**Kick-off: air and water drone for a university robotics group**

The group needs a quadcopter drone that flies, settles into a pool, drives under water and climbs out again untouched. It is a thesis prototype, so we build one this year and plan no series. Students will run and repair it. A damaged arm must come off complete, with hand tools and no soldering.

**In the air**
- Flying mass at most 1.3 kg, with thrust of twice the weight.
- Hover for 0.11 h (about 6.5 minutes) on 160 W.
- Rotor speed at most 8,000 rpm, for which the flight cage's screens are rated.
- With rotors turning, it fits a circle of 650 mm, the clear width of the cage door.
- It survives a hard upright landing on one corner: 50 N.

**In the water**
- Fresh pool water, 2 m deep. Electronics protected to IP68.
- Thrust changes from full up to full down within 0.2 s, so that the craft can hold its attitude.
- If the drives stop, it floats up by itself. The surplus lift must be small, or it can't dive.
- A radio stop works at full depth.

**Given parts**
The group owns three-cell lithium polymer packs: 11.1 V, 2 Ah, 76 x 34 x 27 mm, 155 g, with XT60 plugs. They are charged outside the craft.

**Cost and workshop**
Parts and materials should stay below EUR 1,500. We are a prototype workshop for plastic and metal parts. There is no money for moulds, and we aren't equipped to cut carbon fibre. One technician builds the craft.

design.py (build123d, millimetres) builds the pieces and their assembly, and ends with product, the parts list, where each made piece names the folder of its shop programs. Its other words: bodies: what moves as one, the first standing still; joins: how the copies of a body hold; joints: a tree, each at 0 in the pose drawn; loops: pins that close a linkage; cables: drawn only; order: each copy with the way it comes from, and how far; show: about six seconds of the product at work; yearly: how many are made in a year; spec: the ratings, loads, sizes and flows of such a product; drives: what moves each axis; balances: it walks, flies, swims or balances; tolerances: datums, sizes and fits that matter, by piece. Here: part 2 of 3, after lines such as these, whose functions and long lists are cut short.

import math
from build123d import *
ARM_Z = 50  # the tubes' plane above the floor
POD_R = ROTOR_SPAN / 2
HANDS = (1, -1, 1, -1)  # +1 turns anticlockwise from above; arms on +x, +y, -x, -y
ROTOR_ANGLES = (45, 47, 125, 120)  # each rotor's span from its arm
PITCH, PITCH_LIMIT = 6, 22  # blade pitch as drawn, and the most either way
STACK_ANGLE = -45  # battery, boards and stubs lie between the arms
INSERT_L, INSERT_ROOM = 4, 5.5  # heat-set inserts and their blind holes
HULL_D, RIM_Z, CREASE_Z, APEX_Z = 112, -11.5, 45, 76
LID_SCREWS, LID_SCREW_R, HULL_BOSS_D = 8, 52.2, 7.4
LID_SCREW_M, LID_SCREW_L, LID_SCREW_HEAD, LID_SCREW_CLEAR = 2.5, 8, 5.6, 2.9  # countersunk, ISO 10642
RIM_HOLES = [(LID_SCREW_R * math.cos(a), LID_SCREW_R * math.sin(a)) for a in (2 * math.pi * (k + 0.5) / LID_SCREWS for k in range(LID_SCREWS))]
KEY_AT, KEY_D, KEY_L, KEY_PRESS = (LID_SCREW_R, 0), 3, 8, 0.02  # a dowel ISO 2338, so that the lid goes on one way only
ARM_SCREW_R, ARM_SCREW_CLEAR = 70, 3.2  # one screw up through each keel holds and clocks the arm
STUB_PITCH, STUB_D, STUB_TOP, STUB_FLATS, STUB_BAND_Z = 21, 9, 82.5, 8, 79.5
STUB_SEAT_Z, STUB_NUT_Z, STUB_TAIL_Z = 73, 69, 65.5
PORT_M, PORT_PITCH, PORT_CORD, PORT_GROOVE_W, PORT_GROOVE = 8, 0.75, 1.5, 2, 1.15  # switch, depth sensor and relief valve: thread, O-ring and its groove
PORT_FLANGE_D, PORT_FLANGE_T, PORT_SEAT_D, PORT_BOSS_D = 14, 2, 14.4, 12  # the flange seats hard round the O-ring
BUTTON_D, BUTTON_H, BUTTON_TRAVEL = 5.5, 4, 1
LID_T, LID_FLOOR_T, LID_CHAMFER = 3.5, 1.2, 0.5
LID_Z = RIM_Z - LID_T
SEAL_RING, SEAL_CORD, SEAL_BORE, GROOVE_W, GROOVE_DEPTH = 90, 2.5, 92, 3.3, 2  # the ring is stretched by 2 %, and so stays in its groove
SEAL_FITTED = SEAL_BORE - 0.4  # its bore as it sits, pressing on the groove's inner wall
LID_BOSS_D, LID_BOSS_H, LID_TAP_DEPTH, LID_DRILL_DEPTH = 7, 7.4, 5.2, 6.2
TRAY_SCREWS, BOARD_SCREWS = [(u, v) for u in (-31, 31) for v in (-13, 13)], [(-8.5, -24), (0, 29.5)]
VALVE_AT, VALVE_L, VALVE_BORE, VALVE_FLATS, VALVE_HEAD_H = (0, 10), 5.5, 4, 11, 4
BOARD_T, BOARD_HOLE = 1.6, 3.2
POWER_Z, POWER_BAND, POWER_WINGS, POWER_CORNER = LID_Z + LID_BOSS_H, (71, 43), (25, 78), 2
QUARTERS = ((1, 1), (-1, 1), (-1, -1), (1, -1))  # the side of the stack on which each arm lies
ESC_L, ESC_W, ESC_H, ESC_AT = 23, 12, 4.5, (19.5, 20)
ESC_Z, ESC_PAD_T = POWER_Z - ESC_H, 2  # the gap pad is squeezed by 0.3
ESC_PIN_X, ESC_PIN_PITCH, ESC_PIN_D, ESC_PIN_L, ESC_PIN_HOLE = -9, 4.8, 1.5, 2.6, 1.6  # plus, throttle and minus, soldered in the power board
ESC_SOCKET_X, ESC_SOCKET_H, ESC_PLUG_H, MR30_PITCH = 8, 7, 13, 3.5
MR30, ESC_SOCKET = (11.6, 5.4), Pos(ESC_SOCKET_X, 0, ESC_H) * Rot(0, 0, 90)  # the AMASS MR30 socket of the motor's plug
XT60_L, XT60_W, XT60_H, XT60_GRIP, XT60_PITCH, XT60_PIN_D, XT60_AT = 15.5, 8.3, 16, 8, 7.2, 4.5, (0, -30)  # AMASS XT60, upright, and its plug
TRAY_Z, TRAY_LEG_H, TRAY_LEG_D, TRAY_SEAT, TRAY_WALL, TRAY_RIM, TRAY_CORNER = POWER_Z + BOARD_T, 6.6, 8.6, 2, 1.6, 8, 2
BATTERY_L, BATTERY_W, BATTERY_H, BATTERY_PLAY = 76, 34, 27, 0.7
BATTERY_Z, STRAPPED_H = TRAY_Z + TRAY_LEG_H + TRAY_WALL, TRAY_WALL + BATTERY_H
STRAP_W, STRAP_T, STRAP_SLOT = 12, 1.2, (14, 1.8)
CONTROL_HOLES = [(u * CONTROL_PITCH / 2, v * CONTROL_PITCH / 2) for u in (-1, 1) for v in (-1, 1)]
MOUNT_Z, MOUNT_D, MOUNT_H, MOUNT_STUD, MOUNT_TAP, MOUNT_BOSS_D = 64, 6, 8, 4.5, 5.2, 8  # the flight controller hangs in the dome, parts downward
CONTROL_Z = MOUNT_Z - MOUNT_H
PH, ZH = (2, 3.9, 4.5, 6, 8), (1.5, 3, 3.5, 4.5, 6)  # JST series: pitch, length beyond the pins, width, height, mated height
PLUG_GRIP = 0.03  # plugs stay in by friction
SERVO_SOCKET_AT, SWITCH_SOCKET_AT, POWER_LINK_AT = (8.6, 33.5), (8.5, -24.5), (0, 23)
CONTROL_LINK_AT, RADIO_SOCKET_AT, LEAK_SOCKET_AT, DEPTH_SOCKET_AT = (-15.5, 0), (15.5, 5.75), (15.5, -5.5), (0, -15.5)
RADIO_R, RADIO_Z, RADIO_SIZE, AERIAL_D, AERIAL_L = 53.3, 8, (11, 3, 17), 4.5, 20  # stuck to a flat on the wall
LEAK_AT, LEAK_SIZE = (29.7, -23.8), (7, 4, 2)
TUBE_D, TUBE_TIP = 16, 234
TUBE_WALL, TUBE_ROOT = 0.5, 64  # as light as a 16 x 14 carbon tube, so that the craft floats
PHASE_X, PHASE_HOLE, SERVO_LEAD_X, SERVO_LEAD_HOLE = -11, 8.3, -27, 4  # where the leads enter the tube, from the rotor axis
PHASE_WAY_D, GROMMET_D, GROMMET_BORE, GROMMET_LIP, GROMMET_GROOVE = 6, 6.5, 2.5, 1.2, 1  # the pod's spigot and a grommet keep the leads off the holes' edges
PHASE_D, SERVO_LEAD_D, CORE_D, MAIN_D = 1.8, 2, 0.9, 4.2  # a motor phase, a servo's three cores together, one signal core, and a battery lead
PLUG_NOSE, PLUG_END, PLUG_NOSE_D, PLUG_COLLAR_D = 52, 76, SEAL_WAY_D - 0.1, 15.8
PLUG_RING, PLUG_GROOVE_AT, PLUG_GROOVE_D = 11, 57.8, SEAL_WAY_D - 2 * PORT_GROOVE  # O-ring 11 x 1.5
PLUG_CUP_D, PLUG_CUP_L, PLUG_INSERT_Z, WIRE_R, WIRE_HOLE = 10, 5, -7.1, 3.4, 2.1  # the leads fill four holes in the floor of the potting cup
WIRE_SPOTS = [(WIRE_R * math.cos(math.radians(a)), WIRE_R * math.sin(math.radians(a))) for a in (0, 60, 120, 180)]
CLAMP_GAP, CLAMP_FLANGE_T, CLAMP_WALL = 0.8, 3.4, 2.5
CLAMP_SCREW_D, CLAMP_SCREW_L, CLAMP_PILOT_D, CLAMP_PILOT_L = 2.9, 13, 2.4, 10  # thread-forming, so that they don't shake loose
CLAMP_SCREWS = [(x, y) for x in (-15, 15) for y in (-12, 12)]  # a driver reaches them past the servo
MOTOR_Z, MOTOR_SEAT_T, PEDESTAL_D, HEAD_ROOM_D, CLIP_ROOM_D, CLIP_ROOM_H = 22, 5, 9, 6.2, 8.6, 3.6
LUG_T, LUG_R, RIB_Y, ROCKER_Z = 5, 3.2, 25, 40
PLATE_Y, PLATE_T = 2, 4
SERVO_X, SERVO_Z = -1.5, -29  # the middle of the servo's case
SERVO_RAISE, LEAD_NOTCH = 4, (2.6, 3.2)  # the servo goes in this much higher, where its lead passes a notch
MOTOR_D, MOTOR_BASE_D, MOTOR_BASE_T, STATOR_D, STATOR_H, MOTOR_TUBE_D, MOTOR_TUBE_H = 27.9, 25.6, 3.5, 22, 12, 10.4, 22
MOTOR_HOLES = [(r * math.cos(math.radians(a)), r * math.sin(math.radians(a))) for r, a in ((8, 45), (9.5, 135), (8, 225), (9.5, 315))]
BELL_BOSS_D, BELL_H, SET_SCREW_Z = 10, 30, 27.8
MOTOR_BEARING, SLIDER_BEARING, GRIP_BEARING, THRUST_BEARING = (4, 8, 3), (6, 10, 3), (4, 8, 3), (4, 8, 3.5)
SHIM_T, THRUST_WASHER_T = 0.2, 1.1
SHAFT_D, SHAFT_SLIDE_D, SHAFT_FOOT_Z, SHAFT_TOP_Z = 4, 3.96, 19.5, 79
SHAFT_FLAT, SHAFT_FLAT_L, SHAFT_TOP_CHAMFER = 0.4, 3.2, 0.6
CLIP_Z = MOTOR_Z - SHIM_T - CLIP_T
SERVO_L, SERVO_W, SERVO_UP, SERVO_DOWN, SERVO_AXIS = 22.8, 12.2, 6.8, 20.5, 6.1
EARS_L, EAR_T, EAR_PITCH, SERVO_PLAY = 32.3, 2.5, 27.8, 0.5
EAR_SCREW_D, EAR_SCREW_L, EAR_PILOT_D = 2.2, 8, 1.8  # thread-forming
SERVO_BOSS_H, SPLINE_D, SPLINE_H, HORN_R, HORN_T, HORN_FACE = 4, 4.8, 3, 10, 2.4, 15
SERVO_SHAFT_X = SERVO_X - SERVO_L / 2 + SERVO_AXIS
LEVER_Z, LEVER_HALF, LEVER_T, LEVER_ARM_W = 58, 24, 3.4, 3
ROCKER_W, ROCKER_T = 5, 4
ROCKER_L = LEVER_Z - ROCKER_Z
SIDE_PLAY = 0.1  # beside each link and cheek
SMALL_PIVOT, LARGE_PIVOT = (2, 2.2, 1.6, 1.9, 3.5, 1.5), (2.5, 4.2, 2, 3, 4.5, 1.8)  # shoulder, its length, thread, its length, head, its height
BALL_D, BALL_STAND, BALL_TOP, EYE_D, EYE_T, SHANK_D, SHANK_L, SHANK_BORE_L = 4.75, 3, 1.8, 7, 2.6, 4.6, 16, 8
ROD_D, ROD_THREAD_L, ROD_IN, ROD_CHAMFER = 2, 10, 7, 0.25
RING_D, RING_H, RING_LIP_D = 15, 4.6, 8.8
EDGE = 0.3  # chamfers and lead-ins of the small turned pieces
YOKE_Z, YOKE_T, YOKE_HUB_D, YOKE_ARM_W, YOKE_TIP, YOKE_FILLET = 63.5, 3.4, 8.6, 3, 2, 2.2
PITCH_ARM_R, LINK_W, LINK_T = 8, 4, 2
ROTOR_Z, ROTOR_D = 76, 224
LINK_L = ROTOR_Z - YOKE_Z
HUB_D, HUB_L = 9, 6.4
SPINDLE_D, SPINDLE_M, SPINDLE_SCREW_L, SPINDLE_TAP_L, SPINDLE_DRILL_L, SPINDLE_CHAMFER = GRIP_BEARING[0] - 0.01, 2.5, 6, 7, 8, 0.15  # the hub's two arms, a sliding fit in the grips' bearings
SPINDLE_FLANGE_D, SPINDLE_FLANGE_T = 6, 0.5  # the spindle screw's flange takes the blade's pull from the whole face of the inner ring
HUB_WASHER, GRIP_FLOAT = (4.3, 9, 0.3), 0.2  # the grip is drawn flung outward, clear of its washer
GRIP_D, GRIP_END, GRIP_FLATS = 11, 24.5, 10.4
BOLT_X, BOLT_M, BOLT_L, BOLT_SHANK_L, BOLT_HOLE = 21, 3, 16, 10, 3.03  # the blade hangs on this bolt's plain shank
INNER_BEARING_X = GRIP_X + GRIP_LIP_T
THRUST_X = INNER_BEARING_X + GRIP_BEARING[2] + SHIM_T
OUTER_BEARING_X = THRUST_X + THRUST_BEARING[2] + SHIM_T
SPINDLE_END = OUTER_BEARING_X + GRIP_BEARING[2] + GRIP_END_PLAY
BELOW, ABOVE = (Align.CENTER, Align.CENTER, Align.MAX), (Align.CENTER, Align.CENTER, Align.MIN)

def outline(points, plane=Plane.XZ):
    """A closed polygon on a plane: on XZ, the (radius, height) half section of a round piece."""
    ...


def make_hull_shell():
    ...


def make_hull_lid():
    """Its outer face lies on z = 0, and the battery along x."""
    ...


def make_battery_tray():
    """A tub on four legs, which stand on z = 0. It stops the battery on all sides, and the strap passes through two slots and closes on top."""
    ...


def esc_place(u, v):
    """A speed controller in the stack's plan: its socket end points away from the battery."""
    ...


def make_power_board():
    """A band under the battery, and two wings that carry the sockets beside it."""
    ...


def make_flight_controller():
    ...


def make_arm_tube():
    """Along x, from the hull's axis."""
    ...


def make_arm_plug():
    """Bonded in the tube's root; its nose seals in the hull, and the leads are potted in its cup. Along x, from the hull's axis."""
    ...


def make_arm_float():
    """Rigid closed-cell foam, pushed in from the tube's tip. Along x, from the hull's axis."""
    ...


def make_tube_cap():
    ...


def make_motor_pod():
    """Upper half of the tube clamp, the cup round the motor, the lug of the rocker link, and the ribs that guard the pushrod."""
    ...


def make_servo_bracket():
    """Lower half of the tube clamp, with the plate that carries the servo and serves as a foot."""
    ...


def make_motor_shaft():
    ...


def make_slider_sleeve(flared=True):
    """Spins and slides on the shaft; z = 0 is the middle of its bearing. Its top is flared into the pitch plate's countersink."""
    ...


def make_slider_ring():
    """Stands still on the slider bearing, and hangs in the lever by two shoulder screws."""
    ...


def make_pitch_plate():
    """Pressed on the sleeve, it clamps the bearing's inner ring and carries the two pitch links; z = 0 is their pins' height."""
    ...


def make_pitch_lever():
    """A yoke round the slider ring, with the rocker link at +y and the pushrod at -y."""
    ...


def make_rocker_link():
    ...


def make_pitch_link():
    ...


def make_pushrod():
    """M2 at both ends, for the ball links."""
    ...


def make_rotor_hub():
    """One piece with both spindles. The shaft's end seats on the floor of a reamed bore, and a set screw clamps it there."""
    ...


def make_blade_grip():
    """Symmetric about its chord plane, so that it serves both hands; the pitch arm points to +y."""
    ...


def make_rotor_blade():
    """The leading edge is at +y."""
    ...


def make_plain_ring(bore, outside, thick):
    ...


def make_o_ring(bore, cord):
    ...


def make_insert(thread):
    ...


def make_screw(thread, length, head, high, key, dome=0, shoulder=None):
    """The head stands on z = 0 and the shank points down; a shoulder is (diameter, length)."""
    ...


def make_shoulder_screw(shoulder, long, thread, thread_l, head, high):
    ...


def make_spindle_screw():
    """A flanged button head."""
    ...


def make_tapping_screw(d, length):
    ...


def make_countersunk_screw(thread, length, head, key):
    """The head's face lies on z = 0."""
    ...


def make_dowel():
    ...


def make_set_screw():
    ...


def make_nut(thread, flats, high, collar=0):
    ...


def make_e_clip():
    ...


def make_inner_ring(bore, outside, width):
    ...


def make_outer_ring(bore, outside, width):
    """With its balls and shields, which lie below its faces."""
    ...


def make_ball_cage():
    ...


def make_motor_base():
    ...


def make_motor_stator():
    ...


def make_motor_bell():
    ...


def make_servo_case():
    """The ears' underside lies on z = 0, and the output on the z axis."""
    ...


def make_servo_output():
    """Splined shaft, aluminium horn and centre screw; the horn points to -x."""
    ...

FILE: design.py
def make_ball_link():
    """The eye lies across y at the origin, and the shank points to +z."""
    with BuildPart() as link:
        Cylinder(EYE_D / 2, EYE_T, rotation=(90, 0, 0))
        revolve(outline([(0, 2.6), (1.2, 2.6), (SHANK_D / 2, 6.5), (SHANK_D / 2, SHANK_L - 0.4), (SHANK_D / 2 - 0.4, SHANK_L), (ROD_D / 2, SHANK_L),
                         (ROD_D / 2, SHANK_L - SHANK_BORE_L), (0, SHANK_L - SHANK_BORE_L)]), Axis.Z)
        Sphere(BALL_D / 2 + 0.02, mode=Mode.SUBTRACT)
    return link.part


def make_link_ball():
    """Its centre is the origin, and its collar points to -z."""
    with BuildPart() as ball:
        Sphere(BALL_D / 2)
        split(bisect_by=Plane.XY.offset(BALL_TOP), keep=Keep.BOTTOM)
        Cylinder(1.5, BALL_STAND, align=BELOW)
        Hole(1.02)
    return ball.part


def make_grommet():
    """The middle of its groove lies on z = 0."""
    with BuildPart() as grommet:
        with Locations((0, 0, (GROMMET_GROOVE + GROMMET_LIP) / 2), (0, 0, -(GROMMET_GROOVE + GROMMET_LIP) / 2)):
            Cylinder(GROMMET_D / 2, GROMMET_LIP)
        fillet(grommet.edges().filter_by(GeomType.CIRCLE), 0.4 * GROMMET_LIP)
        Cylinder(SERVO_LEAD_HOLE / 2, GROMMET_GROOVE)
        Hole(GROMMET_BORE / 2)
    return grommet.part


def make_potting():
    """Epoxy round the four leads, which it holds and seals in the plug's cup."""
    with BuildPart() as potting:
        with BuildSketch(Plane.YZ.offset(PLUG_NOSE)):
            Circle(PLUG_CUP_D / 2)
            with Locations(*WIRE_SPOTS):
                Circle(SERVO_LEAD_D / 2, mode=Mode.SUBTRACT)
        extrude(amount=PLUG_CUP_L)
    return potting.part


def port_section(length):
    """Half section of a threaded fitting: its flange stands on z = 0, with the O-ring's groove in its underside."""
    r, groove, flange = PORT_M / 2, PORT_M / 2 + PORT_GROOVE_W, PORT_FLANGE_D / 2
    return outline([(0, -length), (r - 0.4, -length), (r, 0.4 - length), (r, PORT_GROOVE), (groove, PORT_GROOVE), (groove, 0), (flange, 0), (flange, PORT_FLANGE_T - EDGE),
                    (flange - EDGE, PORT_FLANGE_T), (0, PORT_FLANGE_T)])


def make_stub(high, recess_d, recess):
    """Housing of the power switch or the depth sensor, with spanner flats under a round band."""
    with BuildPart() as stub:
        revolve(port_section(STUB_SEAT_Z - STUB_TAIL_Z), Axis.Z)
        with Locations((0, 0, PORT_FLANGE_T)):
            Cylinder(STUB_D / 2, high - PORT_FLANGE_T, align=ABOVE)
        chamfer(stub.edges().sort_by(Axis.Z)[-1], 0.5)
        with Locations((0, 0, PORT_FLANGE_T)), GridLocations(STUB_FLATS + STUB_D, 1, 2, 1):
            Box(STUB_D, STUB_D, STUB_BAND_Z - STUB_SEAT_Z - PORT_FLANGE_T, align=ABOVE, mode=Mode.SUBTRACT)
        with Locations((0, 0, high)):
            Hole(recess_d / 2, recess)
    return stub.part


def make_relief_valve():
    """Its poppet lies inside the hexagon."""
    with BuildPart() as valve:
        revolve(port_section(VALVE_L), Axis.Z)
        with BuildSketch(Plane.XY.offset(PORT_FLANGE_T)):
            RegularPolygon(VALVE_FLATS / 2, 6, major_radius=False)
            Circle(VALVE_BORE, mode=Mode.SUBTRACT)
        extrude(amount=VALVE_HEAD_H - PORT_FLANGE_T)
        Cylinder(VALVE_BORE / 2 + 1, VALVE_HEAD_H - EDGE, align=ABOVE)
        Cylinder(VALVE_BORE / 2, VALVE_L, align=BELOW, mode=Mode.SUBTRACT)
    return valve.part


def make_switch_button():
    with BuildPart() as button:
        Cylinder(BUTTON_D / 2, BUTTON_H, align=BELOW)
        fillet(button.edges().sort_by(Axis.Z)[-1], 0.5)
    return button.part


def make_block(size, edge):
    with BuildPart() as block:
        Box(*size, align=ABOVE)
        fillet(block.edges().filter_by(Axis.X), edge)
    return block.part


def make_battery_strap():
    with BuildPart() as strap:
        with BuildSketch(Plane.YZ):
            RectangleRounded(BATTERY_W + 2 * STRAP_T, STRAPPED_H + 2 * STRAP_T, STRAP_T + 0.5)
            Rectangle(BATTERY_W, STRAPPED_H, mode=Mode.SUBTRACT)
        extrude(amount=STRAP_W / 2, both=True)
    return strap.part


def make_receiver():
    with BuildPart() as receiver:
        Box(*RADIO_SIZE, align=ABOVE)
        with Locations((-2.8, 1.2, RADIO_SIZE[2] - 1)):
            Cylinder(AERIAL_D / 2, AERIAL_L, align=ABOVE)  # helical aerial
    return receiver.part


def keyed(length, width):
    """The plan of a plug: two corners are cut, so that it goes in one way only."""
    x, y, c = length / 2, width / 2, width / 4
    return outline([(-x, -y), (x, -y), (x, y - c), (x - c, y), (c - x, y), (-x, y - c)], Plane.XY)


def make_socket(length, width, high, floor=1):
    with BuildPart() as socket:
        Box(length, width, high, align=ABOVE)
        extrude(Pos(0, 0, floor) * keyed(length - 1, width - 1), high, dir=(0, 0, 1), mode=Mode.SUBTRACT)
    return socket.part


def make_plug(length, width, high, mated, floor=1):
    """Drawn as it sits in the socket of these sizes."""
    with BuildPart() as plug:
        extrude(Pos(0, 0, floor) * keyed(length - 1 + PLUG_GRIP, width - 1 + PLUG_GRIP), high - floor, dir=(0, 0, 1))
        with Locations((0, 0, high)):
            Box(length, width, mated - high, align=ABOVE)
    return plug.part


def jst(series, pins):
    """Length, width, height and mated height of a JST header."""
    return (series[0] * (pins - 1) + series[1], *series[2:])


def make_speed_controller():
    with BuildPart() as controller:
        Box(ESC_L, ESC_W, ESC_H, align=ABOVE)
        fillet(controller.edges().filter_by(Axis.Z), 1)
        with Locations((ESC_PIN_X, 0, ESC_H)), GridLocations(1, ESC_PIN_PITCH, 1, 3):
            Cylinder(ESC_PIN_D / 2, ESC_PIN_L, align=ABOVE)
        with Locations(ESC_SOCKET):
            add(make_socket(*MR30, ESC_SOCKET_H))
    return controller.part


def make_rubber_mount():
    """Its stud points up from z = 0."""
    with BuildPart() as mount:
        Cylinder(MOUNT_D / 2, MOUNT_H, align=BELOW)
        Cylinder(1.5, MOUNT_STUD, align=ABOVE)
        with Locations((0, 0, -MOUNT_H)):
            Cylinder(1.5, MOUNT_TAP, align=ABOVE, mode=Mode.SUBTRACT)
    return mount.part


# ======== The pitch linkage at any blade pitch


def root(f, low, high):
    """Where f passes through zero between low and high."""
    for _ in range(50):
        middle = (low + high) / 2
        low, high = (middle, high) if f(middle) * f(low) > 0 else (low, middle)
    return low


def lever_place(lift, tilt):
    return Pos(0, 0, LEVER_Z + lift) * Rot(-tilt, 0, 0)


def at(place, *point):
    return (place * Pos(*point)).position


SERVO_PLACE = Plane((SERVO_SHAFT_X, PLATE_Y, SERVO_Z), x_dir=(-1, 0, 0), z_dir=(0, -1, 0)).location
upper_ball = lambda lift, tilt: at(lever_place(lift, tilt), LEVER_ARM_W / 2 + BALL_STAND, -LEVER_HALF, 0)
lower_ball = lambda horn: at(SERVO_PLACE * Rot(0, 0, horn), -HORN_R, 0, HORN_FACE + BALL_STAND)
ROD_L = round((upper_ball(0, 0) - lower_ball(0)).length - 2 * (SHANK_L - ROD_IN))
BALL_CENTRES = ROD_L + 2 * (SHANK_L - ROD_IN)


def linkage(pitch):
    """The slider's lift, the lever's tilt and the servo horn's angle that give this blade pitch."""
    sin, cos = math.sin(math.radians(pitch)), math.cos(math.radians(pitch))
    lift = PITCH_ARM_R * sin + LINK_L - math.sqrt(LINK_L**2 - (PITCH_ARM_R * (1 - cos)) ** 2)
    tilt = root(lambda a: (at(lever_place(lift, a), 0, LEVER_HALF, 0) - Vector(0, LEVER_HALF, ROCKER_Z)).length - ROCKER_L, -20, 20)
    horn = root(lambda a: (upper_ball(lift, tilt) - lower_ball(a)).length - BALL_CENTRES, -70, 70)
    return lift, tilt, horn


LIFT, TILT, HORN = linkage(PITCH)
horn_for = lambda pitch: round(linkage(pitch)[2] - HORN, 1)


# ======== Places


def aimed(origin, z, x=None):
    return Plane(origin, x_dir=x, z_dir=z).location


ALONG_X, AGAINST_X, ALONG_Y, UPSIDE_DOWN = Rot(0, 90, 0), Rot(0, -90, 0), Rot(-90, 0, 0), Rot(180, 0, 0)  # where a piece's z comes to point
ACROSS = Rot(0, 0, 90)
HULL = Pos(0, 0, ARM_Z)
STACK = HULL * Rot(0, 0, STACK_ANGLE)
ARMS = [HULL * Rot(0, 0, 90 * k) for k in range(4)]
PODS = [arm * Pos(POD_R, 0, 0) for arm in ARMS]
SPINS = [pod * Rot(0, 0, angle) for pod, angle in zip(PODS, ROTOR_ANGLES)]
HEADS = [spin * Pos(0, 0, ROTOR_Z) for spin in SPINS]
SPANS = [head * Rot(0, 0, side) for head in HEADS for side in (0, 180)]
SPAN_HANDS = [hand for hand in HANDS for _ in range(2)]
GRIPS = [span * Rot(PITCH if hand > 0 else 180 - PITCH, 0, 0) for span, hand in zip(SPANS, SPAN_HANDS)]
BOLTS = [span * Rot(hand * PITCH, 0, 0) * Pos(BOLT_X, 0, 0) for span, hand in zip(SPANS, SPAN_HANDS)]
LINK_X = YOKE_ARM_W / 2 + SIDE_PLAY + LINK_T / 2
LINK_FEET = [at(span, LINK_X, hand * PITCH_ARM_R, LIFT - LINK_L) for span, hand in zip(SPANS, SPAN_HANDS)]
LINK_TOPS = [at(grip, LINK_X, PITCH_ARM_R, 0) for grip in GRIPS]
LINKS = [aimed(foot, Plane(span).x_dir, top - foot) for span, foot, top in zip(SPANS, LINK_FEET, LINK_TOPS)]
SLIDERS = [spin * Pos(0, 0, LEVER_Z + LIFT) for spin in SPINS]
RINGS = [pod * Pos(0, 0, LEVER_Z + LIFT) for pod in PODS]
LEVERS = [pod * lever_place(LIFT, TILT) for pod in PODS]
ROCKER_X = -LEVER_ARM_W / 2 - SIDE_PLAY - ROCKER_T / 2
ROCKER_FOOT = Vector(ROCKER_X, LEVER_HALF, ROCKER_Z)
ROCKERS = [pod * aimed(ROCKER_FOOT, (-1, 0, 0), at(lever_place(LIFT, TILT), ROCKER_X, LEVER_HALF, 0) - ROCKER_FOOT) for pod in PODS]
SERVOS = [pod * SERVO_PLACE for pod in PODS]
HORNS = [servo * Rot(0, 0, HORN) for servo in SERVOS]
ROD_WAY = upper_ball(LIFT, TILT) - lower_ball(HORN)
RODS = [pod * aimed(lower_ball(HORN), ROD_WAY, Vector(0, 1, 0).cross(ROD_WAY)) for pod in PODS]
ROD_ENDS = [rod * end for rod in RODS for end in (Pos(), Pos(0, 0, BALL_CENTRES) * UPSIDE_DOWN * ACROSS)]
BALLS = [ball for horn, lever in zip(HORNS, LEVERS) for ball in (horn * Pos(-HORN_R, 0, HORN_FACE + BALL_STAND), lever * Pos(LEVER_ARM_W / 2 + BALL_STAND, -LEVER_HALF, 0) * ALONG_X)]
EARS = [servo * Pos(SERVO_AXIS - SERVO_L / 2 + side * EAR_PITCH / 2, 0, 0) for servo in SERVOS for side in (-1, 1)]
STUBS = [STACK * Pos(side * STUB_PITCH / 2, 0, 0) for side in (-1, 1)]
VALVE = STACK * Pos(*VALVE_AT, LID_Z) * UPSIDE_DOWN
LID_HOLES = [STACK * Pos(p) for p in RIM_HOLES]
MOUNTS = [STACK * Pos(*p, MOUNT_Z) for p in CONTROL_HOLES]
ESCS = [STACK * Pos(0, 0, ESC_Z) * esc_place(u, v) for u, v in QUARTERS]
CONTROL = STACK * Pos(0, 0, CONTROL_Z) * UPSIDE_DOWN * ACROSS
POWER_TOP, CONTROL_TOP = STACK * Pos(0, 0, POWER_Z + BOARD_T), CONTROL * Pos(0, 0, BOARD_T)
SERVO_SOCKETS = [POWER_TOP * Pos(u * SERVO_SOCKET_AT[0], v * SERVO_SOCKET_AT[1]) * Rot(0, 0, -90 * v) for u, v in QUARTERS]
LINK_SOCKETS = [POWER_TOP * Pos(POWER_LINK_AT) * Rot(0, 0, 180), CONTROL_TOP * Pos(CONTROL_LINK_AT) * ACROSS]
TWO_PIN_SOCKETS = [POWER_TOP * Pos(SWITCH_SOCKET_AT) * Rot(0, 0, -90), CONTROL_TOP * Pos(LEAK_SOCKET_AT) * ACROSS]
RADIO_SOCKET, DEPTH_SOCKET = CONTROL_TOP * Pos(RADIO_SOCKET_AT) * ACROSS, CONTROL_TOP * Pos(DEPTH_SOCKET_AT)  # five pins at 5 V and four at 3.3 V, so that their leads can't be swapped
XT60 = POWER_TOP * Pos(XT60_AT) * ACROSS
RADIO = STACK * Pos(0, RADIO_SIZE[1] / 2 - RADIO_R, RADIO_Z)
LEAK = STACK * Pos(*LEAK_AT, LID_Z + LID_FLOOR_T)

if __name__ == "__main__":
    tube, cap, pod_body, bracket, shaft = make_arm_tube(), make_tube_cap(), make_motor_pod(), make_servo_bracket(), make_motor_shaft()
    arm_plug, arm_float, potting, grommet = make_arm_plug(), make_arm_float(), make_potting(), make_grommet()
    sleeve, ring, plate, lever_body, rocker_link, pitch_link = make_slider_sleeve(), make_slider_ring(), make_pitch_plate(), make_pitch_lever(), make_rocker_link(), make_pitch_link()
    pushrod, hub, grip_body, blade = make_pushrod(), make_rotor_hub(), make_blade_grip(), make_rotor_blade()
    motor_base, stator, bell, servo_case, servo_output = make_motor_base(), make_motor_stator(), make_motor_bell(), make_servo_case(), make_servo_output()
    ball_link, link_ball, controller, mount = make_ball_link(), make_link_ball(), make_speed_controller(), make_rubber_mount()
    m3x6, m3x8, blade_bolt = (make_screw(3, length, 5.7, 1.65, 2, 1.4) for length in (6, 8, BOLT_L))
    m2x8, spindle_screw = make_screw(2, 8, 3.8, 2, 1.5), make_spindle_screw()
    small_pivot, large_pivot, set_screw, e_clip = make_shoulder_screw(*SMALL_PIVOT), make_shoulder_screw(*LARGE_PIVOT), make_set_screw(), make_e_clip()
    clamp_screw, ear_screw, jam_nut = make_tapping_screw(CLAMP_SCREW_D, CLAMP_SCREW_L), make_tapping_screw(EAR_SCREW_D, EAR_SCREW_L), make_nut(ROD_D, 4, 1.6)
    lid_screw, lid_insert = make_countersunk_screw(LID_SCREW_M, LID_SCREW_L, LID_SCREW_HEAD, 1.5), make_insert(LID_SCREW_M)
    m3_insert, m2_insert, lock_nut, stub_nut = make_insert(3), make_insert(2), make_nut(BOLT_M, 5.5, 2.4, 1.6), make_nut(PORT_M, 11, 2)
    motor_inner, slider_inner, grip_inner = (make_inner_ring(*size) for size in (MOTOR_BEARING, SLIDER_BEARING, GRIP_BEARING))
    motor_outer, slider_outer, grip_outer = (make_outer_ring(*size) for size in (MOTOR_BEARING, SLIDER_BEARING, GRIP_BEARING))
    wide_race, cage, narrow_race = make_plain_ring(4.2, 8, THRUST_WASHER_T), make_ball_cage(), make_plain_ring(4, 7.8, THRUST_WASHER_T)
    shaft_shim, outer_shim, hub_washer = make_plain_ring(4, 5.5, SHIM_T), make_plain_ring(7, 8, SHIM_T), make_plain_ring(*HUB_WASHER)
    port_seal, plug_seal = make_o_ring(PORT_M, PORT_CORD), make_o_ring(PLUG_RING, PORT_CORD)
    pad, motor_plug = make_block((ESC_L, ESC_W, ESC_PAD_T), 0.1), make_plug(*MR30, ESC_SOCKET_H, ESC_PLUG_H)
    (servo_socket, servo_plug), (link_socket, link_plug), (two_socket, two_plug), (four_socket, four_plug), (five_socket, five_plug) = (
        (make_socket(*size[:3]), make_plug(*size)) for size in (jst(PH, 3), jst(ZH, 12), jst(ZH, 2), jst(ZH, 4), jst(ZH, 5)))
    xt60 = (XT60_L, XT60_W, XT60_H)
    motor_bearings = [pod * Pos(0, 0, MOTOR_Z + z) for pod in PODS for z in (0, MOTOR_TUBE_H - MOTOR_BEARING[2])]
    grip_bearings = [span * Pos(x, 0, 0) * ALONG_X for span in SPANS for x in (INNER_BEARING_X, OUTER_BEARING_X)]

    assembly = Compound(children=[
        HULL * make_hull_shell(),  # Hull shell-1
        *[hole * Pos(0, 0, RIM_Z) * UPSIDE_DOWN * lid_insert for hole in LID_HOLES],  # Hull insert
        STACK * Pos(0, 0, LID_Z) * make_hull_lid(),  # Hull lid-1
        STACK * Pos(*KEY_AT, LID_Z) * make_dowel(),  # Lid dowel-1
        HULL * Pos(0, 0, RIM_Z - GROOVE_DEPTH / 2) * make_o_ring(SEAL_FITTED, SEAL_CORD),  # Lid O-ring-1
        *[hole * Pos(0, 0, LID_Z) * UPSIDE_DOWN * lid_screw for hole in LID_HOLES],  # Lid screw
        VALVE * make_relief_valve(),  # Relief valve-1
        VALVE * Pos(0, 0, PORT_GROOVE / 2) * port_seal,  # Valve O-ring-1
        STUBS[0] * Pos(0, 0, STUB_SEAT_Z) * make_stub(STUB_TOP - STUB_SEAT_Z - 1.5, BUTTON_D + 0.1, BUTTON_H - 1.5 + BUTTON_TRAVEL),  # Power switch-1
        STUBS[0] * Pos(0, 0, STUB_TOP) * make_switch_button(),  # Power switch button-1

        STUBS[1] * Pos(0, 0, STUB_SEAT_Z) * make_stub(STUB_TOP - STUB_SEAT_Z, 3, 1.5),  # Depth sensor-1
        *[stub * Pos(0, 0, STUB_SEAT_Z + PORT_GROOVE / 2) * port_seal for stub in STUBS],  # Stub O-ring
        *[stub * Pos(0, 0, STUB_NUT_Z) * UPSIDE_DOWN * stub_nut for stub in STUBS],  # Stub nut
        RADIO * make_receiver(),  # Radio receiver-1
        *[place * UPSIDE_DOWN * m3_insert for place in MOUNTS],  # Mount insert
        *[place * mount for place in MOUNTS],  # Rubber mount
        CONTROL * make_flight_controller(),  # Flight controller-1
        *[place * Pos(0, 0, -MOUNT_H - BOARD_T) * UPSIDE_DOWN * m3x6 for place in MOUNTS],  # Controller screw

        *[place * Pos(0, 0, (LID_Z + LID_FLOOR_T - ESC_Z - ESC_PAD_T) / 2) * pad for place in ESCS],  # Thermal pad
        *[place * controller for place in ESCS],  # Speed controller
        *[place * ESC_SOCKET * motor_plug for place in ESCS],  # Motor plug
        LEAK * make_block(LEAK_SIZE, 0.4),  # Leak sensor-1
        STACK * Pos(0, 0, POWER_Z) * make_power_board(),  # Power board-1
        *[POWER_TOP * Pos(p) * m3x6 for p in BOARD_SCREWS],  # Power board screw
        STACK * Pos(0, 0, TRAY_Z) * make_battery_tray(),  # Battery tray-1
        *[STACK * Pos(*p, TRAY_Z + TRAY_SEAT) * m3x8 for p in TRAY_SCREWS],  # Tray screw
        STACK * Pos(0, 0, BATTERY_Z) * make_block((BATTERY_L, BATTERY_W, BATTERY_H), 2),  # Battery-1
        STACK * Pos(0, 0, BATTERY_Z + BATTERY_H - STRAPPED_H / 2) * make_battery_strap(),  # Battery strap-1
        XT60 * make_socket(*xt60, XT60_H - XT60_GRIP),  # Battery socket-1
        XT60 * make_plug(*xt60, XT60_H + XT60_GRIP, XT60_H - XT60_GRIP),  # Battery plug-1
        *[place * servo_socket for place in SERVO_SOCKETS],  # Servo socket
        *[place * servo_plug for place in SERVO_SOCKETS],  # Servo plug
        *[place * link_socket for place in LINK_SOCKETS],  # Harness socket
        *[place * link_plug for place in LINK_SOCKETS],  # Harness plug
        *[place * two_socket for place in TWO_PIN_SOCKETS],  # Two-pin socket
        *[place * two_plug for place in TWO_PIN_SOCKETS],  # Two-pin plug
        DEPTH_SOCKET * four_socket,  # Four-pin socket-1
        DEPTH_SOCKET * four_plug,  # Four-pin plug-1
        RADIO_SOCKET * five_socket,  # Five-pin socket-1
        RADIO_SOCKET * five_plug,  # Five-pin plug-1

        *[arm * tube for arm in ARMS],  # Arm tube
        *[arm * Pos(TUBE_TIP, 0, 0) * ALONG_X * cap for arm in ARMS],  # Tube cap
        *[arm * arm_float for arm in ARMS],  # Arm float
        *[arm * arm_plug for arm in ARMS],  # Arm plug
        *[arm * potting for arm in ARMS],  # Plug potting
        *[arm * Pos(PLUG_GROOVE_AT + PORT_GROOVE_W / 2, 0, 0) * ALONG_X * plug_seal for arm in ARMS],  # Plug O-ring
        *[arm * Pos(ARM_SCREW_R, 0, PLUG_INSERT_Z) * UPSIDE_DOWN * m3_insert for arm in ARMS],  # Plug insert
        *[arm * Pos(ARM_SCREW_R, 0, RIM_Z) * UPSIDE_DOWN * m3x8 for arm in ARMS],  # Arm screw
        *[pod * Pos(SERVO_LEAD_X, 0, TUBE_WALL - TUBE_D / 2) * grommet for pod in PODS],  # Lead grommet
        *[pod * pod_body for pod in PODS],  # Motor pod
        *[pod * Pos(-LEVER_ARM_W / 2, LEVER_HALF, ROCKER_Z) * AGAINST_X * m2_insert for pod in PODS],  # Lug insert
        *[pod * bracket for pod in PODS],  # Servo bracket
        *[pod * Pos(*p, -CLAMP_GAP / 2 - CLAMP_FLANGE_T) * UPSIDE_DOWN * clamp_screw for pod in PODS for p in CLAMP_SCREWS],  # Clamp screw

        *[pod * Pos(0, 0, MOTOR_Z) * motor_base for pod in PODS],  # Motor base
        *[pod * Pos(0, 0, MOTOR_Z) * stator for pod in PODS],  # Motor stator
        *[spin * Pos(0, 0, MOTOR_Z) * bell for spin in SPINS],  # Motor bell
        *[pod * Pos(*p, MOTOR_Z - MOTOR_SEAT_T) * UPSIDE_DOWN * m3x8 for pod in PODS for p in MOTOR_HOLES],  # Motor screw
        *[place * motor_outer for place in motor_bearings],  # Motor bearing outer ring
        *[place * motor_inner for place in motor_bearings],  # Motor bearing inner ring
        *[spin * shaft for spin in SPINS],  # Motor shaft
        *[spin * Pos(0, SHAFT_D / 2 - SHAFT_FLAT + 3, MOTOR_Z + SET_SCREW_Z) * ALONG_Y * set_screw for spin in SPINS],  # Bell set screw
        *[spin * Pos(0, 0, MOTOR_Z - SHIM_T) * shaft_shim for spin in SPINS],  # Shaft shim
        *[spin * Pos(0, 0, CLIP_Z) * e_clip for spin in SPINS],  # Shaft clip

        *[servo * servo_case for servo in SERVOS],  # Pitch servo
        *[horn * servo_output for horn in HORNS],  # Servo horn
        *[ear * Pos(0, 0, EAR_T) * ear_screw for ear in EARS],  # Servo screw
        *[rod * Pos(0, 0, SHANK_L - ROD_IN) * pushrod for rod in RODS],  # Pushrod
        *[end * ball_link for end in ROD_ENDS],  # Ball link
        *[end * Pos(0, 0, SHANK_L) * jam_nut for end in ROD_ENDS],  # Pushrod nut
        *[ball * link_ball for ball in BALLS],  # Link ball
        *[ball * Pos(0, 0, BALL_TOP) * m2x8 for ball in BALLS],  # Ball link screw
        *[rocker * rocker_link for rocker in ROCKERS],  # Rocker link
        *[rocker * Pos(x, 0, LARGE_PIVOT[1] / 2) * large_pivot for rocker in ROCKERS for x in (0, ROCKER_L)],  # Rocker pivot
        *[lever * lever_body for lever in LEVERS],  # Pitch lever
        *[place * ring for place in RINGS],  # Slider ring
        *[place * side * Pos(0, 0, RING_D / 2 + SMALL_PIVOT[1]) * small_pivot for place in RINGS for side in (ALONG_X, AGAINST_X)],  # Ring pivot
        *[place * Pos(0, 0, -SLIDER_BEARING[2] / 2) * slider_outer for place in RINGS],  # Slider bearing outer ring
        *[place * Pos(0, 0, -SLIDER_BEARING[2] / 2) * slider_inner for place in RINGS],  # Slider bearing inner ring
        *[slider * sleeve for slider in SLIDERS],  # Slider sleeve
        *[slider * Pos(0, 0, YOKE_Z - LEVER_Z) * plate for slider in SLIDERS],  # Pitch plate
        *[link * pitch_link for link in LINKS],  # Pitch link
        *[link * Pos(0, 0, SMALL_PIVOT[1] / 2) * small_pivot for link in LINKS],  # Plate pivot
        *[link * Pos(LINK_L, 0, -SMALL_PIVOT[1] / 2) * UPSIDE_DOWN * small_pivot for link in LINKS],  # Grip pivot

        *[head * hub for head in HEADS],  # Rotor hub
        *[head * Pos(0, SHAFT_D / 2 - SHAFT_FLAT + 3, 0) * ALONG_Y * set_screw for head in HEADS],  # Hub set screw
        *[span * Pos(HUB_L / 2, 0, 0) * ALONG_X * hub_washer for span in SPANS],  # Hub washer
        *[grip * grip_body for grip in GRIPS],  # Blade grip
        *[place * grip_outer for place in grip_bearings],  # Grip bearing outer ring
        *[place * grip_inner for place in grip_bearings],  # Grip bearing inner ring
        *[span * Pos(THRUST_X - SHIM_T, 0, 0) * ALONG_X * outer_shim for span in SPANS],  # Outer shim
        *[span * Pos(THRUST_X, 0, 0) * ALONG_X * wide_race for span in SPANS],  # Thrust bearing housing washer
        *[span * Pos(THRUST_X + THRUST_BEARING[2] / 2, 0, 0) * ALONG_X * cage for span in SPANS],  # Thrust bearing cage
        *[span * Pos(OUTER_BEARING_X - SHIM_T - THRUST_WASHER_T, 0, 0) * ALONG_X * narrow_race for span in SPANS],  # Thrust bearing shaft washer
        *[span * Pos(OUTER_BEARING_X - SHIM_T, 0, 0) * ALONG_X * shaft_shim for span in SPANS],  # Inner shim
        *[span * Pos(SPINDLE_END, 0, 0) * ALONG_X * spindle_screw for span in SPANS],  # Spindle screw, thread lock
        *[grip * blade for grip in GRIPS],  # Rotor blade
        *[bolt * Pos(0, 0, -GRIP_FLATS / 2) * UPSIDE_DOWN * blade_bolt for bolt in BOLTS],  # Blade bolt
        *[bolt * Pos(0, 0, GRIP_FLATS / 2) * lock_nut for bolt in BOLTS],  # Blade nut
    ])


# ======== The product


def point(place, *p):
    return [round(v, 3) for v in at(place, *(p or (0, 0, 0)))]


def way(place, *v):
    return [round(c, 5) for c in (at(place, *v) - place.position).normalized()]


def of(name, k, each=1):
    """The copies of a piece that belong to the k-th arm, blade or hole."""
    return [f"{name}-{k * each + i + 1}" for i in range(each)]


def one(name, k):
    return f"{name}-{k + 1}"


def thread(male, d, pitch, start, end):
    return {"male": male, "d": d, "pitch": pitch, "from": list(start), "to": list(end)}


def made(folder, material, finish, *threads):
    return {"folder": folder, "material": material, "finish": finish, **({"threads": list(threads)} if threads else {})}


def bought(name, material, finish, grams=None, *threads):
    return {"bought": name, "material": material, "finish": finish, **({"grams": grams} if grams else {}), **({"threads": list(threads)} if threads else {})}


def stainless(name, grams=None, *threads):
    return bought(name, "stainless steel 316", "stainless steel", grams, *threads)


def shoulder_screw(shoulder, long, size, thread_l, *_):
    return stainless(f"shoulder screw {shoulder} x {long}, M{size}, stainless, thread lock", None, thread(True, size, COARSE[size], (0, 0, -long), (0, 0, -long - thread_l)))


def bearing(code, size):
    return bought(f"ball bearing {code}, {size[0]} x {size[1]} x {size[2]}, stainless", "stainless steel 440C", "stainless steel")


def connector(name, grams, finish="white plastic"):
    return bought(name, "PA6", finish, grams)


COARSE = {1.6: 0.35, 2: 0.4, 2.5: 0.45, 3: 0.5, 4: 0.7}
PRINTED, BLACK, ALLOY, BRIGHT = "ASA", "#16171a plastic", "aluminium 7075-T6", "aluminium"
MOTOR = "brushless outrunner motor 2212, 920 KV, 11.1 V 15 A, sensorless, potted windings, 4 mm shaft bore"
SERVO = "waterproof hobby servo micro 16 g, metal gears, potentiometer, 6 V 1 A, 0.35 N m, 0.08 s per 60 deg"
SWITCH = "sealed latching push switch M8, IP68, 24 V 0.1 A"
THRUST, BALL_LINK = "thrust ball bearing F4-8M, 4 x 8 x 3.5, stainless", "ball link M2 with 4.75 ball"
STUB_THREAD = thread(True, PORT_M, PORT_PITCH, (0, 0, 0), (0, 0, STUB_TAIL_Z - STUB_SEAT_Z))

pieces = {
    "Hull shell": made("hull_shell", PRINTED, BLACK),
    "Hull lid": made("hull_lid", "aluminium 6061-T6", "black anodised", thread(False, PORT_M, PORT_PITCH, (*VALVE_AT, 0), (*VALVE_AT, VALVE_L)),
                     *[thread(False, 3, 0.5, (*p, LID_BOSS_H), (*p, LID_BOSS_H - LID_TAP_DEPTH)) for p in TRAY_SCREWS + BOARD_SCREWS]),
    "Battery tray": made("battery_tray", PRINTED, BLACK),
    "Power board": made("power_board", "FR4", "green"),
    "Flight controller": made("flight_controller", "FR4", "green"),
    "Arm tube": made("arm_tube", "aluminium 6061-T6", "black anodised"),
    "Arm plug": made("arm_plug", "ABS", BLACK),
    "Arm float": made("arm_float", "foam", "#d9d4bd plastic"),
    "Tube cap": made("tube_cap", PRINTED, BLACK),
    "Motor pod": made("motor_pod", PRINTED, BLACK),
    "Servo bracket": made("servo_bracket", PRINTED, BLACK),
    "Motor shaft": made("motor_shaft", "stainless steel 420", "stainless steel"),
    "Pushrod": made("pushrod", "stainless steel 316", "blackened steel", thread(True, 2, 0.4, (0, 0, 0), (0, 0, ROD_THREAD_L)), thread(True, 2, 0.4, (0, 0, ROD_L), (0, 0, ROD_L - ROD_THREAD_L))),
    "Rocker link": made("rocker_link", "acetal (POM)", BLACK),
    "Pitch lever": made("pitch_lever", ALLOY, "dark grey anodised"),
    "Slider ring": made("slider_ring", ALLOY, BRIGHT),
    "Slider sleeve": {**made("slider_sleeve", "phosphor bronze", "bronze"), "set": True},
    "Pitch plate": made("pitch_plate", ALLOY, BRIGHT),
    "Pitch link": made("pitch_link", "acetal (POM)", BLACK),
    "Rotor hub": made("rotor_hub", "stainless steel 316", "stainless steel"),
    "Blade grip": made("blade_grip", ALLOY, BRIGHT),
    "Rotor blade": made("rotor_blade", "PA12", "#3c4148 plastic"),

    "Motor base": bought(MOTOR, "aluminium 7075", "black anodised", 5.4, *[thread(False, 3, 0.5, (*p, 0), (*p, MOTOR_BASE_T)) for p in MOTOR_HOLES]),
    "Motor stator": bought(MOTOR, "copper on silicon steel", "copper", 22.3),
    "Motor bell": bought(MOTOR, "aluminium and steel", BRIGHT, 18, thread(False, 3, 0.5, (0, BELL_BOSS_D / 2, SET_SCREW_Z), (0, SHAFT_D / 2, SET_SCREW_Z))),
    "Pitch servo": bought(SERVO, "pa6, glass-filled", "#2450a8 plastic", 14.5),
    "Servo horn": bought(SERVO, "aluminium 6061", "black anodised", 1.5, thread(False, 2, 0.4, (-HORN_R, 0, HORN_FACE), (-HORN_R, 0, HORN_FACE - HORN_T))),
    "Ball link": bought(BALL_LINK, "PA6", BLACK, None, thread(False, 2, 0.4, (0, 0, SHANK_L), (0, 0, SHANK_L - SHANK_BORE_L))),
    "Link ball": stainless(BALL_LINK),
    **{f"{name} bearing {ring} ring": bearing(code, size) for ring in ("inner", "outer")
       for name, code, size in (("Motor", "SMR84", MOTOR_BEARING), ("Slider", "SMR106", SLIDER_BEARING), ("Grip", "SMR84", GRIP_BEARING))},
    **{f"Thrust bearing {name}": bought(THRUST, "stainless steel 440C", "stainless steel") for name in ("housing washer", "cage", "shaft washer")},
    **{name: stainless("shim ring 4 x 5.5 x 0.2, stainless") for name in ("Shaft shim", "Inner shim")},
    "Outer shim": stainless("shim ring 7 x 8 x 0.2, stainless"),
    "Hub washer": bought("ptfe washer M4, 4.3 x 9 x 0.3", "PTFE", "white plastic"),
    "Shaft clip": stainless("DIN6799 3.2"),
    # Set screws and ball link screws go in with thread lock. Motor, arm, tray and board screws, the pivots, the stub nuts and the valve come with a dry
    # locking patch, since liquid lock cracks ASA. The lid screws, which are opened often, hold by the friction of their cones.
    **{name: stainless("ISO4026 M3x3") for name in ("Bell set screw", "Hub set screw")},
    "Lid dowel": stainless(f"ISO2338 {KEY_D}x{KEY_L}"),
    "Lid screw": stainless(f"ISO10642 M{LID_SCREW_M}x{LID_SCREW_L}"),
    **{name: stainless("ISO7380 M3x8") for name in ("Motor screw", "Arm screw", "Tray screw")},
    "Clamp screw": stainless(f"TAPPING {CLAMP_SCREW_D}x{CLAMP_SCREW_L}"),
    **{name: stainless("ISO7380 M3x6") for name in ("Power board screw", "Controller screw")},
    "Servo screw": stainless(f"TAPPING {EAR_SCREW_D}x{EAR_SCREW_L}"),
    "Blade bolt": stainless(f"helicopter blade bolt M{BOLT_M}x{BOLT_L}, button head, plain shank {BOLT_SHANK_L}, stainless A4-80", None,
                            thread(True, BOLT_M, COARSE[BOLT_M], (0, 0, -BOLT_SHANK_L), (0, 0, -BOLT_L))),
    "Blade nut": stainless(f"ISO10511 M{BOLT_M}"),
    **{name: shoulder_screw(*SMALL_PIVOT) for name in ("Ring pivot", "Plate pivot", "Grip pivot")},
    "Rocker pivot": shoulder_screw(*LARGE_PIVOT),
    "Pushrod nut": stainless("ISO4032 M2"),
    "Ball link screw": stainless("ISO4762 M2x8"),
    "Spindle screw, thread lock": stainless(f"flanged button head screw M{SPINDLE_M}x{SPINDLE_SCREW_L}, hexagon socket, flange {SPINDLE_FLANGE_D}, stainless A4-70", None,
                                            thread(True, SPINDLE_M, COARSE[SPINDLE_M], (0, 0, 0), (0, 0, -SPINDLE_SCREW_L))),
    "Hull insert": {"bought": f"INSERT M{LID_SCREW_M}x{INSERT_L}"},
    **{name: {"bought": "INSERT M3x4"} for name in ("Mount insert", "Plug insert")},
    "Lug insert": {"bought": "INSERT M2x4"},

    "Lid O-ring": bought(f"ORING {SEAL_RING}x{SEAL_CORD}", "rubber EPDM", "black rubber"),
    "Plug O-ring": bought(f"ORING {PLUG_RING}x{PORT_CORD}", "rubber EPDM", "black rubber"),
    **{name: bought(f"ORING {PORT_M}x{PORT_CORD}", "rubber EPDM", "black rubber") for name in ("Stub O-ring", "Valve O-ring")},
    "Relief valve": bought(f"pressure relief valve M8 x 0.75, opens outward at 0.5 bar, bore {VALVE_BORE}", "aluminium 6061", "black anodised", 1.8,
                           thread(True, PORT_M, PORT_PITCH, (0, 0, 0), (0, 0, -VALVE_L))),
    "Stub nut": bought("thin panel nut M8x0.75, hexagon 11, 2 thick, brass", "brass", "nickel", None, thread(False, PORT_M, PORT_PITCH, (0, 0, 0), (0, 0, 2))),
    "Plug potting": bought("marine epoxy potting compound", "epoxy resin", "black plastic"),
    "Lead grommet": {**bought("rubber grommet for a 4 mm hole, 4 x 2.5, 1 mm panel", "rubber", "black rubber", 0.1), "flexible": True},

    "Battery": bought("lithium polymer pack 3S, 11.1 V 2 Ah, 45 C", "lithium polymer", "#8c9299 plastic", 155),
    "Battery strap": bought("hook-and-loop battery strap 12 x 200", "fabric", "#b02820 fabric", 1.5),
    "Speed controller": bought("brushless speed controller 20 A, 2 to 4 cells, reversible, with governor and current limit, on pins, with MR30 socket", "FR4", "#202428 plastic", 6.5),  # the builder solders pins and socket on
    "Thermal pad": bought("adhesive thermal gap pad 23 x 12 x 2", "silicone", "#7fa6c8 rubber"),
    "Radio receiver": bought("radio receiver 433 MHz with helical aerial, 5 V 0.1 A", "FR4", "#202428 plastic", 2),
    "Leak sensor": bought("leak sensor, sponge probe, 3.3 V", "FR4", "#d8c890 plastic", 0.2),
    "Depth sensor": bought("depth sensor MS5837-02BA in a potted M8 housing, 3.3 V", "aluminium 6061", "black anodised", 2.6, STUB_THREAD),
    "Power switch": bought(SWITCH, "aluminium 6061", "black anodised", 2.3, STUB_THREAD),
    "Power switch button": bought(SWITCH, "aluminium 6061", "dark grey anodised", 0.3),
    "Rubber mount": bought("flight controller rubber mount M3, 6 x 8, stud and tapped hole", "rubber NR", "black rubber", 0.9,
                           thread(True, 3, 0.5, (0, 0, 0), (0, 0, MOUNT_STUD)), thread(False, 3, 0.5, (0, 0, -MOUNT_H), (0, 0, MOUNT_TAP - MOUNT_H))),
    "Battery socket": connector("XT60-M upright board socket, 60 A, 100 A for 10 s", 3.5, "yellow plastic"),
    "Battery plug": connector("XT60-F cable plug, 60 A, 100 A for 10 s", 3.5, "yellow plastic"),
    "Motor plug": connector("MR30 cable plug, 3 poles, 15 A", 1.2, "yellow plastic"),
    **{f"{name} {part}": connector(f"JST {code} {part}, {amps} A", grams) for part in ("socket", "plug")
       for name, code, amps, grams in (("Servo", "PH 3-pin", 2, 0.2), ("Harness", "ZH 12-pin", 1, 0.4), ("Two-pin", "ZH 2-pin", 1, 0.1), ("Four-pin", "ZH 4-pin", 1, 0.15),
                                       ("Five-pin", "ZH 5-pin", 1, 0.2))},
}

bodies = {"frame": ["Hull shell-1"], "button": ["Power switch button-1"]}
joints = [{"name": "power switch", "type": "slide", "on": "frame", "moves": "button", "at": point(STUBS[0], 0, 0, STUB_TOP), "axis": [0, 0, -1], "range": [0, BUTTON_TRAVEL]}]
loops, drives = [], []
# "glue" on a bearing is retaining compound, on a pad its own adhesive, and on a spindle screw thread lock; "tie" is hook and loop
joins = [
    *[[one("Hull insert", k), "Hull shell-1", "press"] for k in range(LID_SCREWS)],
    ["Lid dowel-1", "Hull lid-1", "press"], ["Leak sensor-1", "Hull lid-1", "glue"], ["Radio receiver-1", "Hull shell-1", "glue"],
    ["Battery strap-1", "Battery-1", "tie"], ["Battery strap-1", "Battery tray-1", "tie"],
    ["Battery socket-1", "Power board-1", "solder"], ["Battery plug-1", "Battery socket-1", "press"],
    *[[socket, "Power board-1", "solder"] for socket in of("Servo socket", 0, 4) + ["Harness socket-1", "Two-pin socket-1"]],
    *[[socket, "Flight controller-1", "solder"] for socket in ("Four-pin socket-1", "Five-pin socket-1", "Harness socket-2", "Two-pin socket-2")],
    *[[one(f"{name} plug", k), one(f"{name} socket", k), "press"] for name, count in (("Servo", 4), ("Harness", 2), ("Two-pin", 2), ("Four-pin", 1), ("Five-pin", 1)) for k in range(count)],
]


def hinge(name, on, moves, place, axis, travel=None):
    return {"name": name, "type": "hinge", "on": on, "moves": moves, "at": point(place), "axis": way(place, *axis), **({"range": travel} if travel else {})}


for k, pod in enumerate(PODS):
    rotor, slider, ring, lever, rocker, horn, rod = (f"{name} {k + 1}" for name in ("rotor", "slider", "ring", "lever", "rocker", "horn", "pushrod"))
    mine = lambda *names: [one(name, k) for name in names]
    pairs = lambda *names: [copy for name in names for copy in of(name, k, 2)]
    bodies[rotor] = (mine("Motor bell", "Motor shaft", "Bell set screw", "Shaft shim", "Shaft clip", "Rotor hub", "Hub set screw") + of("Grip bearing inner ring", k, 4)
                     + pairs("Motor bearing inner ring", "Hub washer", "Thrust bearing shaft washer", "Inner shim", "Spindle screw, thread lock"))
    bodies[slider] = mine("Slider sleeve", "Slider bearing inner ring", "Pitch plate") + pairs("Plate pivot")
    bodies[ring] = mine("Slider ring", "Slider bearing outer ring") + pairs("Ring pivot")
    bodies[lever] = mine("Pitch lever") + pairs("Rocker pivot")[1:] + pairs("Link ball")[1:] + pairs("Ball link screw")[1:]
    bodies[rocker] = mine("Rocker link")
    bodies[horn] = mine("Servo horn") + pairs("Link ball")[:1] + pairs("Ball link screw")[:1]
    bodies[rod] = mine("Pushrod") + pairs("Ball link", "Pushrod nut")
    joints += [
        hinge(f"spin {k + 1}", "frame", rotor, pod * Pos(0, 0, MOTOR_Z + MOTOR_TUBE_H / 2), (0, 0, HANDS[k])),
        hinge(f"pitch {k + 1}", "frame", horn, SERVOS[k] * Pos(0, 0, SERVO_UP + SERVO_BOSS_H), (0, 0, 1), [horn_for(-PITCH_LIMIT), horn_for(PITCH_LIMIT)]),  # the horn's angles
        {"name": rod, "type": "ball", "on": horn, "moves": rod, "at": point(RODS[k]), "axis": way(RODS[k], 0, 0, 1)},
        hinge(rocker, "frame", rocker, ROCKERS[k], (0, 0, 1)),
        hinge(lever, rocker, lever, ROCKERS[k] * Pos(ROCKER_L, 0, 0), (0, 0, 1)),
        {"name": slider, "type": "slide", "on": rotor, "moves": slider, "at": point(SLIDERS[k]), "axis": [0, 0, 1]},
        hinge(ring, slider, ring, RINGS[k], (0, 0, 1)),
    ]
    loops += [{"between": [rod, lever], "type": "ball", "at": point(BALLS[2 * k + 1])}]
    loops += [{"between": [lever, ring], "at": point(RINGS[k], side * (RING_D + SMALL_PIVOT[1]) / 2, 0, 0), "axis": way(pod, 1, 0, 0)} for side in (1, -1)]
    drives += [{"joint": f"spin {k + 1}", "by": mine("Motor stator", "Motor bell"), "rated": 0.1, "peak": 0.15, "speed": 45600},
               {"joint": f"pitch {k + 1}", "by": mine("Pitch servo", "Servo horn"), "rated": 0.12, "peak": 0.35, "speed": 750}]
    joins += [
        *[[*mine(name, "Arm tube"), "glue"] for name in ("Arm plug", "Arm float", "Tube cap")],
        [*mine("Plug potting", "Arm plug"), "glue"], [*mine("Plug insert", "Arm plug"), "press"],
        [*mine("Servo bracket", "Arm tube"), "clamp"], [*mine("Lug insert", "Motor pod"), "press"],
        *[[outer, *mine("Motor base"), "glue"] for outer in pairs("Motor bearing outer ring")],
        *[[inner, *mine("Motor shaft"), "press"] for inner in pairs("Motor bearing inner ring")],  # a transition fit on the h5 shaft, between bell and clip
        [*mine("Slider bearing outer ring", "Slider ring"), "glue"],
        [*mine("Slider sleeve", "Pitch plate"), "press"], [*mine("Slider sleeve", "Pitch plate"), "stake"],
        [*mine("Thermal pad"), "Hull lid-1", "glue"], [*mine("Speed controller"), "Power board-1", "solder"], [*mine("Motor plug", "Speed controller"), "press"],
        [*mine("Mount insert"), "Hull shell-1", "press"],
    ]
    for j, side in zip((2 * k, 2 * k + 1), "ab"):
        grip, link = f"blade {k + 1}{side}", f"link {k + 1}{side}"
        # The lock nut is set so that the blade can just swing on its bolt: it leads by 4 degrees at speed, and has room for 9. Here it is one body with its grip
        bodies[grip] = of("Grip bearing outer ring", j, 2) + [one(name, j) for name in (
            "Blade grip", "Outer shim", "Thrust bearing housing washer", "Thrust bearing cage", "Grip pivot", "Rotor blade", "Blade bolt", "Blade nut")]
        bodies[link] = [one("Pitch link", j)]
        joints += [hinge(grip, rotor, grip, SPANS[j] * Pos(THRUST_X, 0, 0), (HANDS[k], 0, 0)), hinge(link, slider, link, LINKS[j], (0, 0, 1))]
        loops += [{"between": [link, grip], "at": point(LINKS[j], LINK_L, 0, 0), "axis": way(LINKS[j], 0, 0, 1)}]
        joins += [[outer, one("Blade grip", j), "glue"] for outer in of("Grip bearing outer ring", j, 2)]
        joins += [[one("Spindle screw, thread lock", j), *mine("Rotor hub"), "glue"]]


def put(copies, place=HULL, towards=None, travel=15):
    return {"put": copies if isinstance(copies, list) else [copies], **({"from": way(place, *towards), "travel": travel} if towards else {})}


def group(name, *steps):
    return {"group": name, "steps": list(steps)}


UP, DOWN, OUT, IN = (0, 0, 1), (0, 0, -1), (1, 0, 0), (-1, 0, 0)
rings = lambda name, k: [one(f"{name} bearing outer ring", k), one(f"{name} bearing inner ring", k)]

order = [
    put("Hull shell-1"), put(of("Hull insert", 0, LID_SCREWS), HULL, DOWN), put(of("Mount insert", 0, 4), HULL, DOWN, 90), put(of("Stub O-ring", 0, 2), HULL, UP),
    put(["Power switch-1", "Power switch button-1"], HULL, UP, 20), put("Depth sensor-1", HULL, UP, 20), put(of("Stub nut", 0, 2), HULL, DOWN, 90),
    {"put": ["Radio receiver-1"], "path": [point(Rot(0, 0, STACK_ANGLE), 0, 20, 0), [0, 0, -60]]}, put(of("Rubber mount", 0, 4), HULL, DOWN, 90),
    group("controller", put("Flight controller-1"), put(["Four-pin socket-1", "Five-pin socket-1", "Harness socket-2", "Two-pin socket-2"], HULL, DOWN),
          put(["Harness plug-2", "Two-pin plug-2"], HULL, DOWN)),
    put("@controller", HULL, DOWN, 80), put(of("Controller screw", 0, 4), HULL, DOWN, 80), put(["Four-pin plug-1", "Five-pin plug-1"], HULL, DOWN, 10),
]

for k, pod in enumerate(PODS):
    n, mine, spin = k + 1, lambda name: one(name, k), SPINS[k]
    order += [
        # The shaft stands foot up on the anvil, and a sleeve presses each bearing onto it by the inner ring, so that no force passes the balls.
        group(f"motor {n}", put(mine("Motor shaft")), put(mine("Motor bell"), pod, DOWN, 40), put(mine("Bell set screw"), spin, (0, 1, 0)),
              put(rings("Motor", 2 * k + 1), pod, DOWN, 30), put([mine("Motor base"), mine("Motor stator")], pod, DOWN, 30), put(rings("Motor", 2 * k), pod, DOWN),
              put(mine("Shaft shim"), pod, DOWN), put(mine("Shaft clip"), spin, IN)),
        group(f"pod {n}", put(mine("Motor pod")), put(mine("Lug insert"), pod, IN, 25),
              put(f"@motor {n}", pod, UP, 40), put(of("Motor screw", k, 4), pod, DOWN, 30)),
        group(f"plug {n}", put(mine("Arm plug")), put(mine("Plug insert"), pod, DOWN), put(mine("Plug O-ring"), pod, IN)),
        # The leads are drawn to the tube's open root and through the plug, and potted with the arm standing on its tip; their plugs go on last.
        group(f"arm {n}", put(mine("Arm tube")), put(mine("Lead grommet"), pod, DOWN), put(f"@pod {n}", pod, UP), put(mine("Servo bracket"), pod, DOWN),
              put(of("Clamp screw", k, 4), pod, DOWN, 55),
              {"put": [mine("Pitch servo"), mine("Servo horn")], "path": [[0, 0, SERVO_RAISE], point(Rot(0, 0, 90 * k), 0, -30, 0)]}, put(of("Servo screw", k, 2), SERVOS[k], UP, 25),
              put(mine("Arm float"), pod, OUT, 150), put(mine("Tube cap"), pod, OUT), put(f"@plug {n}", pod, IN), {"put": [mine("Plug potting")], "in_place": "poured"}),
        put(f"@arm {n}", pod, OUT, 45), put(mine("Arm screw"), pod, DOWN),
        group(f"slider {n}", put(mine("Slider sleeve")), put(rings("Slider", k), pod, UP), put(mine("Slider ring"), pod, UP), put(mine("Pitch plate"), pod, UP),
              put(mine("Pitch lever"), pod, DOWN), put(one("Ring pivot", 2 * k), pod, OUT), put(one("Ring pivot", 2 * k + 1), pod, IN)),
        put(f"@slider {n}", pod, UP, 25), put(mine("Rocker link"), pod, IN, 20), put(of("Rocker pivot", k, 2), pod, IN, 20),
        group(f"pushrod {n}", put(mine("Pushrod")),
              *[put(copies, ROD_ENDS[j], DOWN) for j in (2 * k, 2 * k + 1) for copies in (one("Pushrod nut", j), [one("Ball link", j), one("Link ball", j)])]),
        put(f"@pushrod {n}", pod, (0, -1, 0), 20), *[put(one("Ball link screw", j), BALLS[j], UP) for j in (2 * k, 2 * k + 1)],
    ]
    head = [put(mine("Rotor hub"))]
    for j in (2 * k, 2 * k + 1):
        outward = lambda *copies: put([one(name, j) for name in copies], SPANS[j], OUT, 20)
        order += [group(f"grip {j + 1}", put(one("Blade grip", j)), put(rings("Grip", 2 * j), SPANS[j], OUT, 20), outward("Outer shim"),
                        outward("Thrust bearing housing washer", "Thrust bearing cage", "Thrust bearing shaft washer"), outward("Inner shim"), put(rings("Grip", 2 * j + 1), SPANS[j], OUT, 20))]
        head += [outward("Hub washer"), put(f"@grip {j + 1}", SPANS[j], OUT), outward("Spindle screw, thread lock")]
    order += [group(f"head {n}", *head), put(f"@head {n}", pod, UP), put(mine("Hub set screw"), spin, (0, 1, 0))]
    for j in (2 * k, 2 * k + 1):
        order += [put(one("Pitch link", j), SPANS[j], (0, HANDS[k], 0)), put(one("Plate pivot", j), LINKS[j], UP), put(one("Grip pivot", j), LINKS[j], DOWN)]
order += [
    group("power board", put("Power board-1"), put(of("Servo socket", 0, 4) + ["Battery socket-1", "Harness socket-1", "Two-pin socket-1"], HULL, UP),
          put(of("Speed controller", 0, 4), HULL, DOWN)),
    group("stack", put("Hull lid-1"), put(of("Thermal pad", 0, 4) + ["Lid dowel-1", "Leak sensor-1", "Lid O-ring-1"], HULL, UP),
          put("@power board", HULL, UP), put(of("Power board screw", 0, 2), HULL, UP, 25), put("Battery tray-1", HULL, UP, 25), put(of("Tray screw", 0, 4), HULL, UP, 25),
          put("Battery-1", HULL, UP, 25), {"put": ["Battery strap-1"], "in_place": "tied"},
          put(of("Servo plug", 0, 4) + of("Motor plug", 0, 4) + ["Harness plug-1", "Two-pin plug-1", "Battery plug-1"], HULL, UP, 45)),
    put("@stack", HULL, DOWN, 70), put(of("Lid screw", 0, LID_SCREWS), HULL, DOWN), put("Valve O-ring-1", HULL, DOWN), put("Relief valve-1", HULL, DOWN),
]
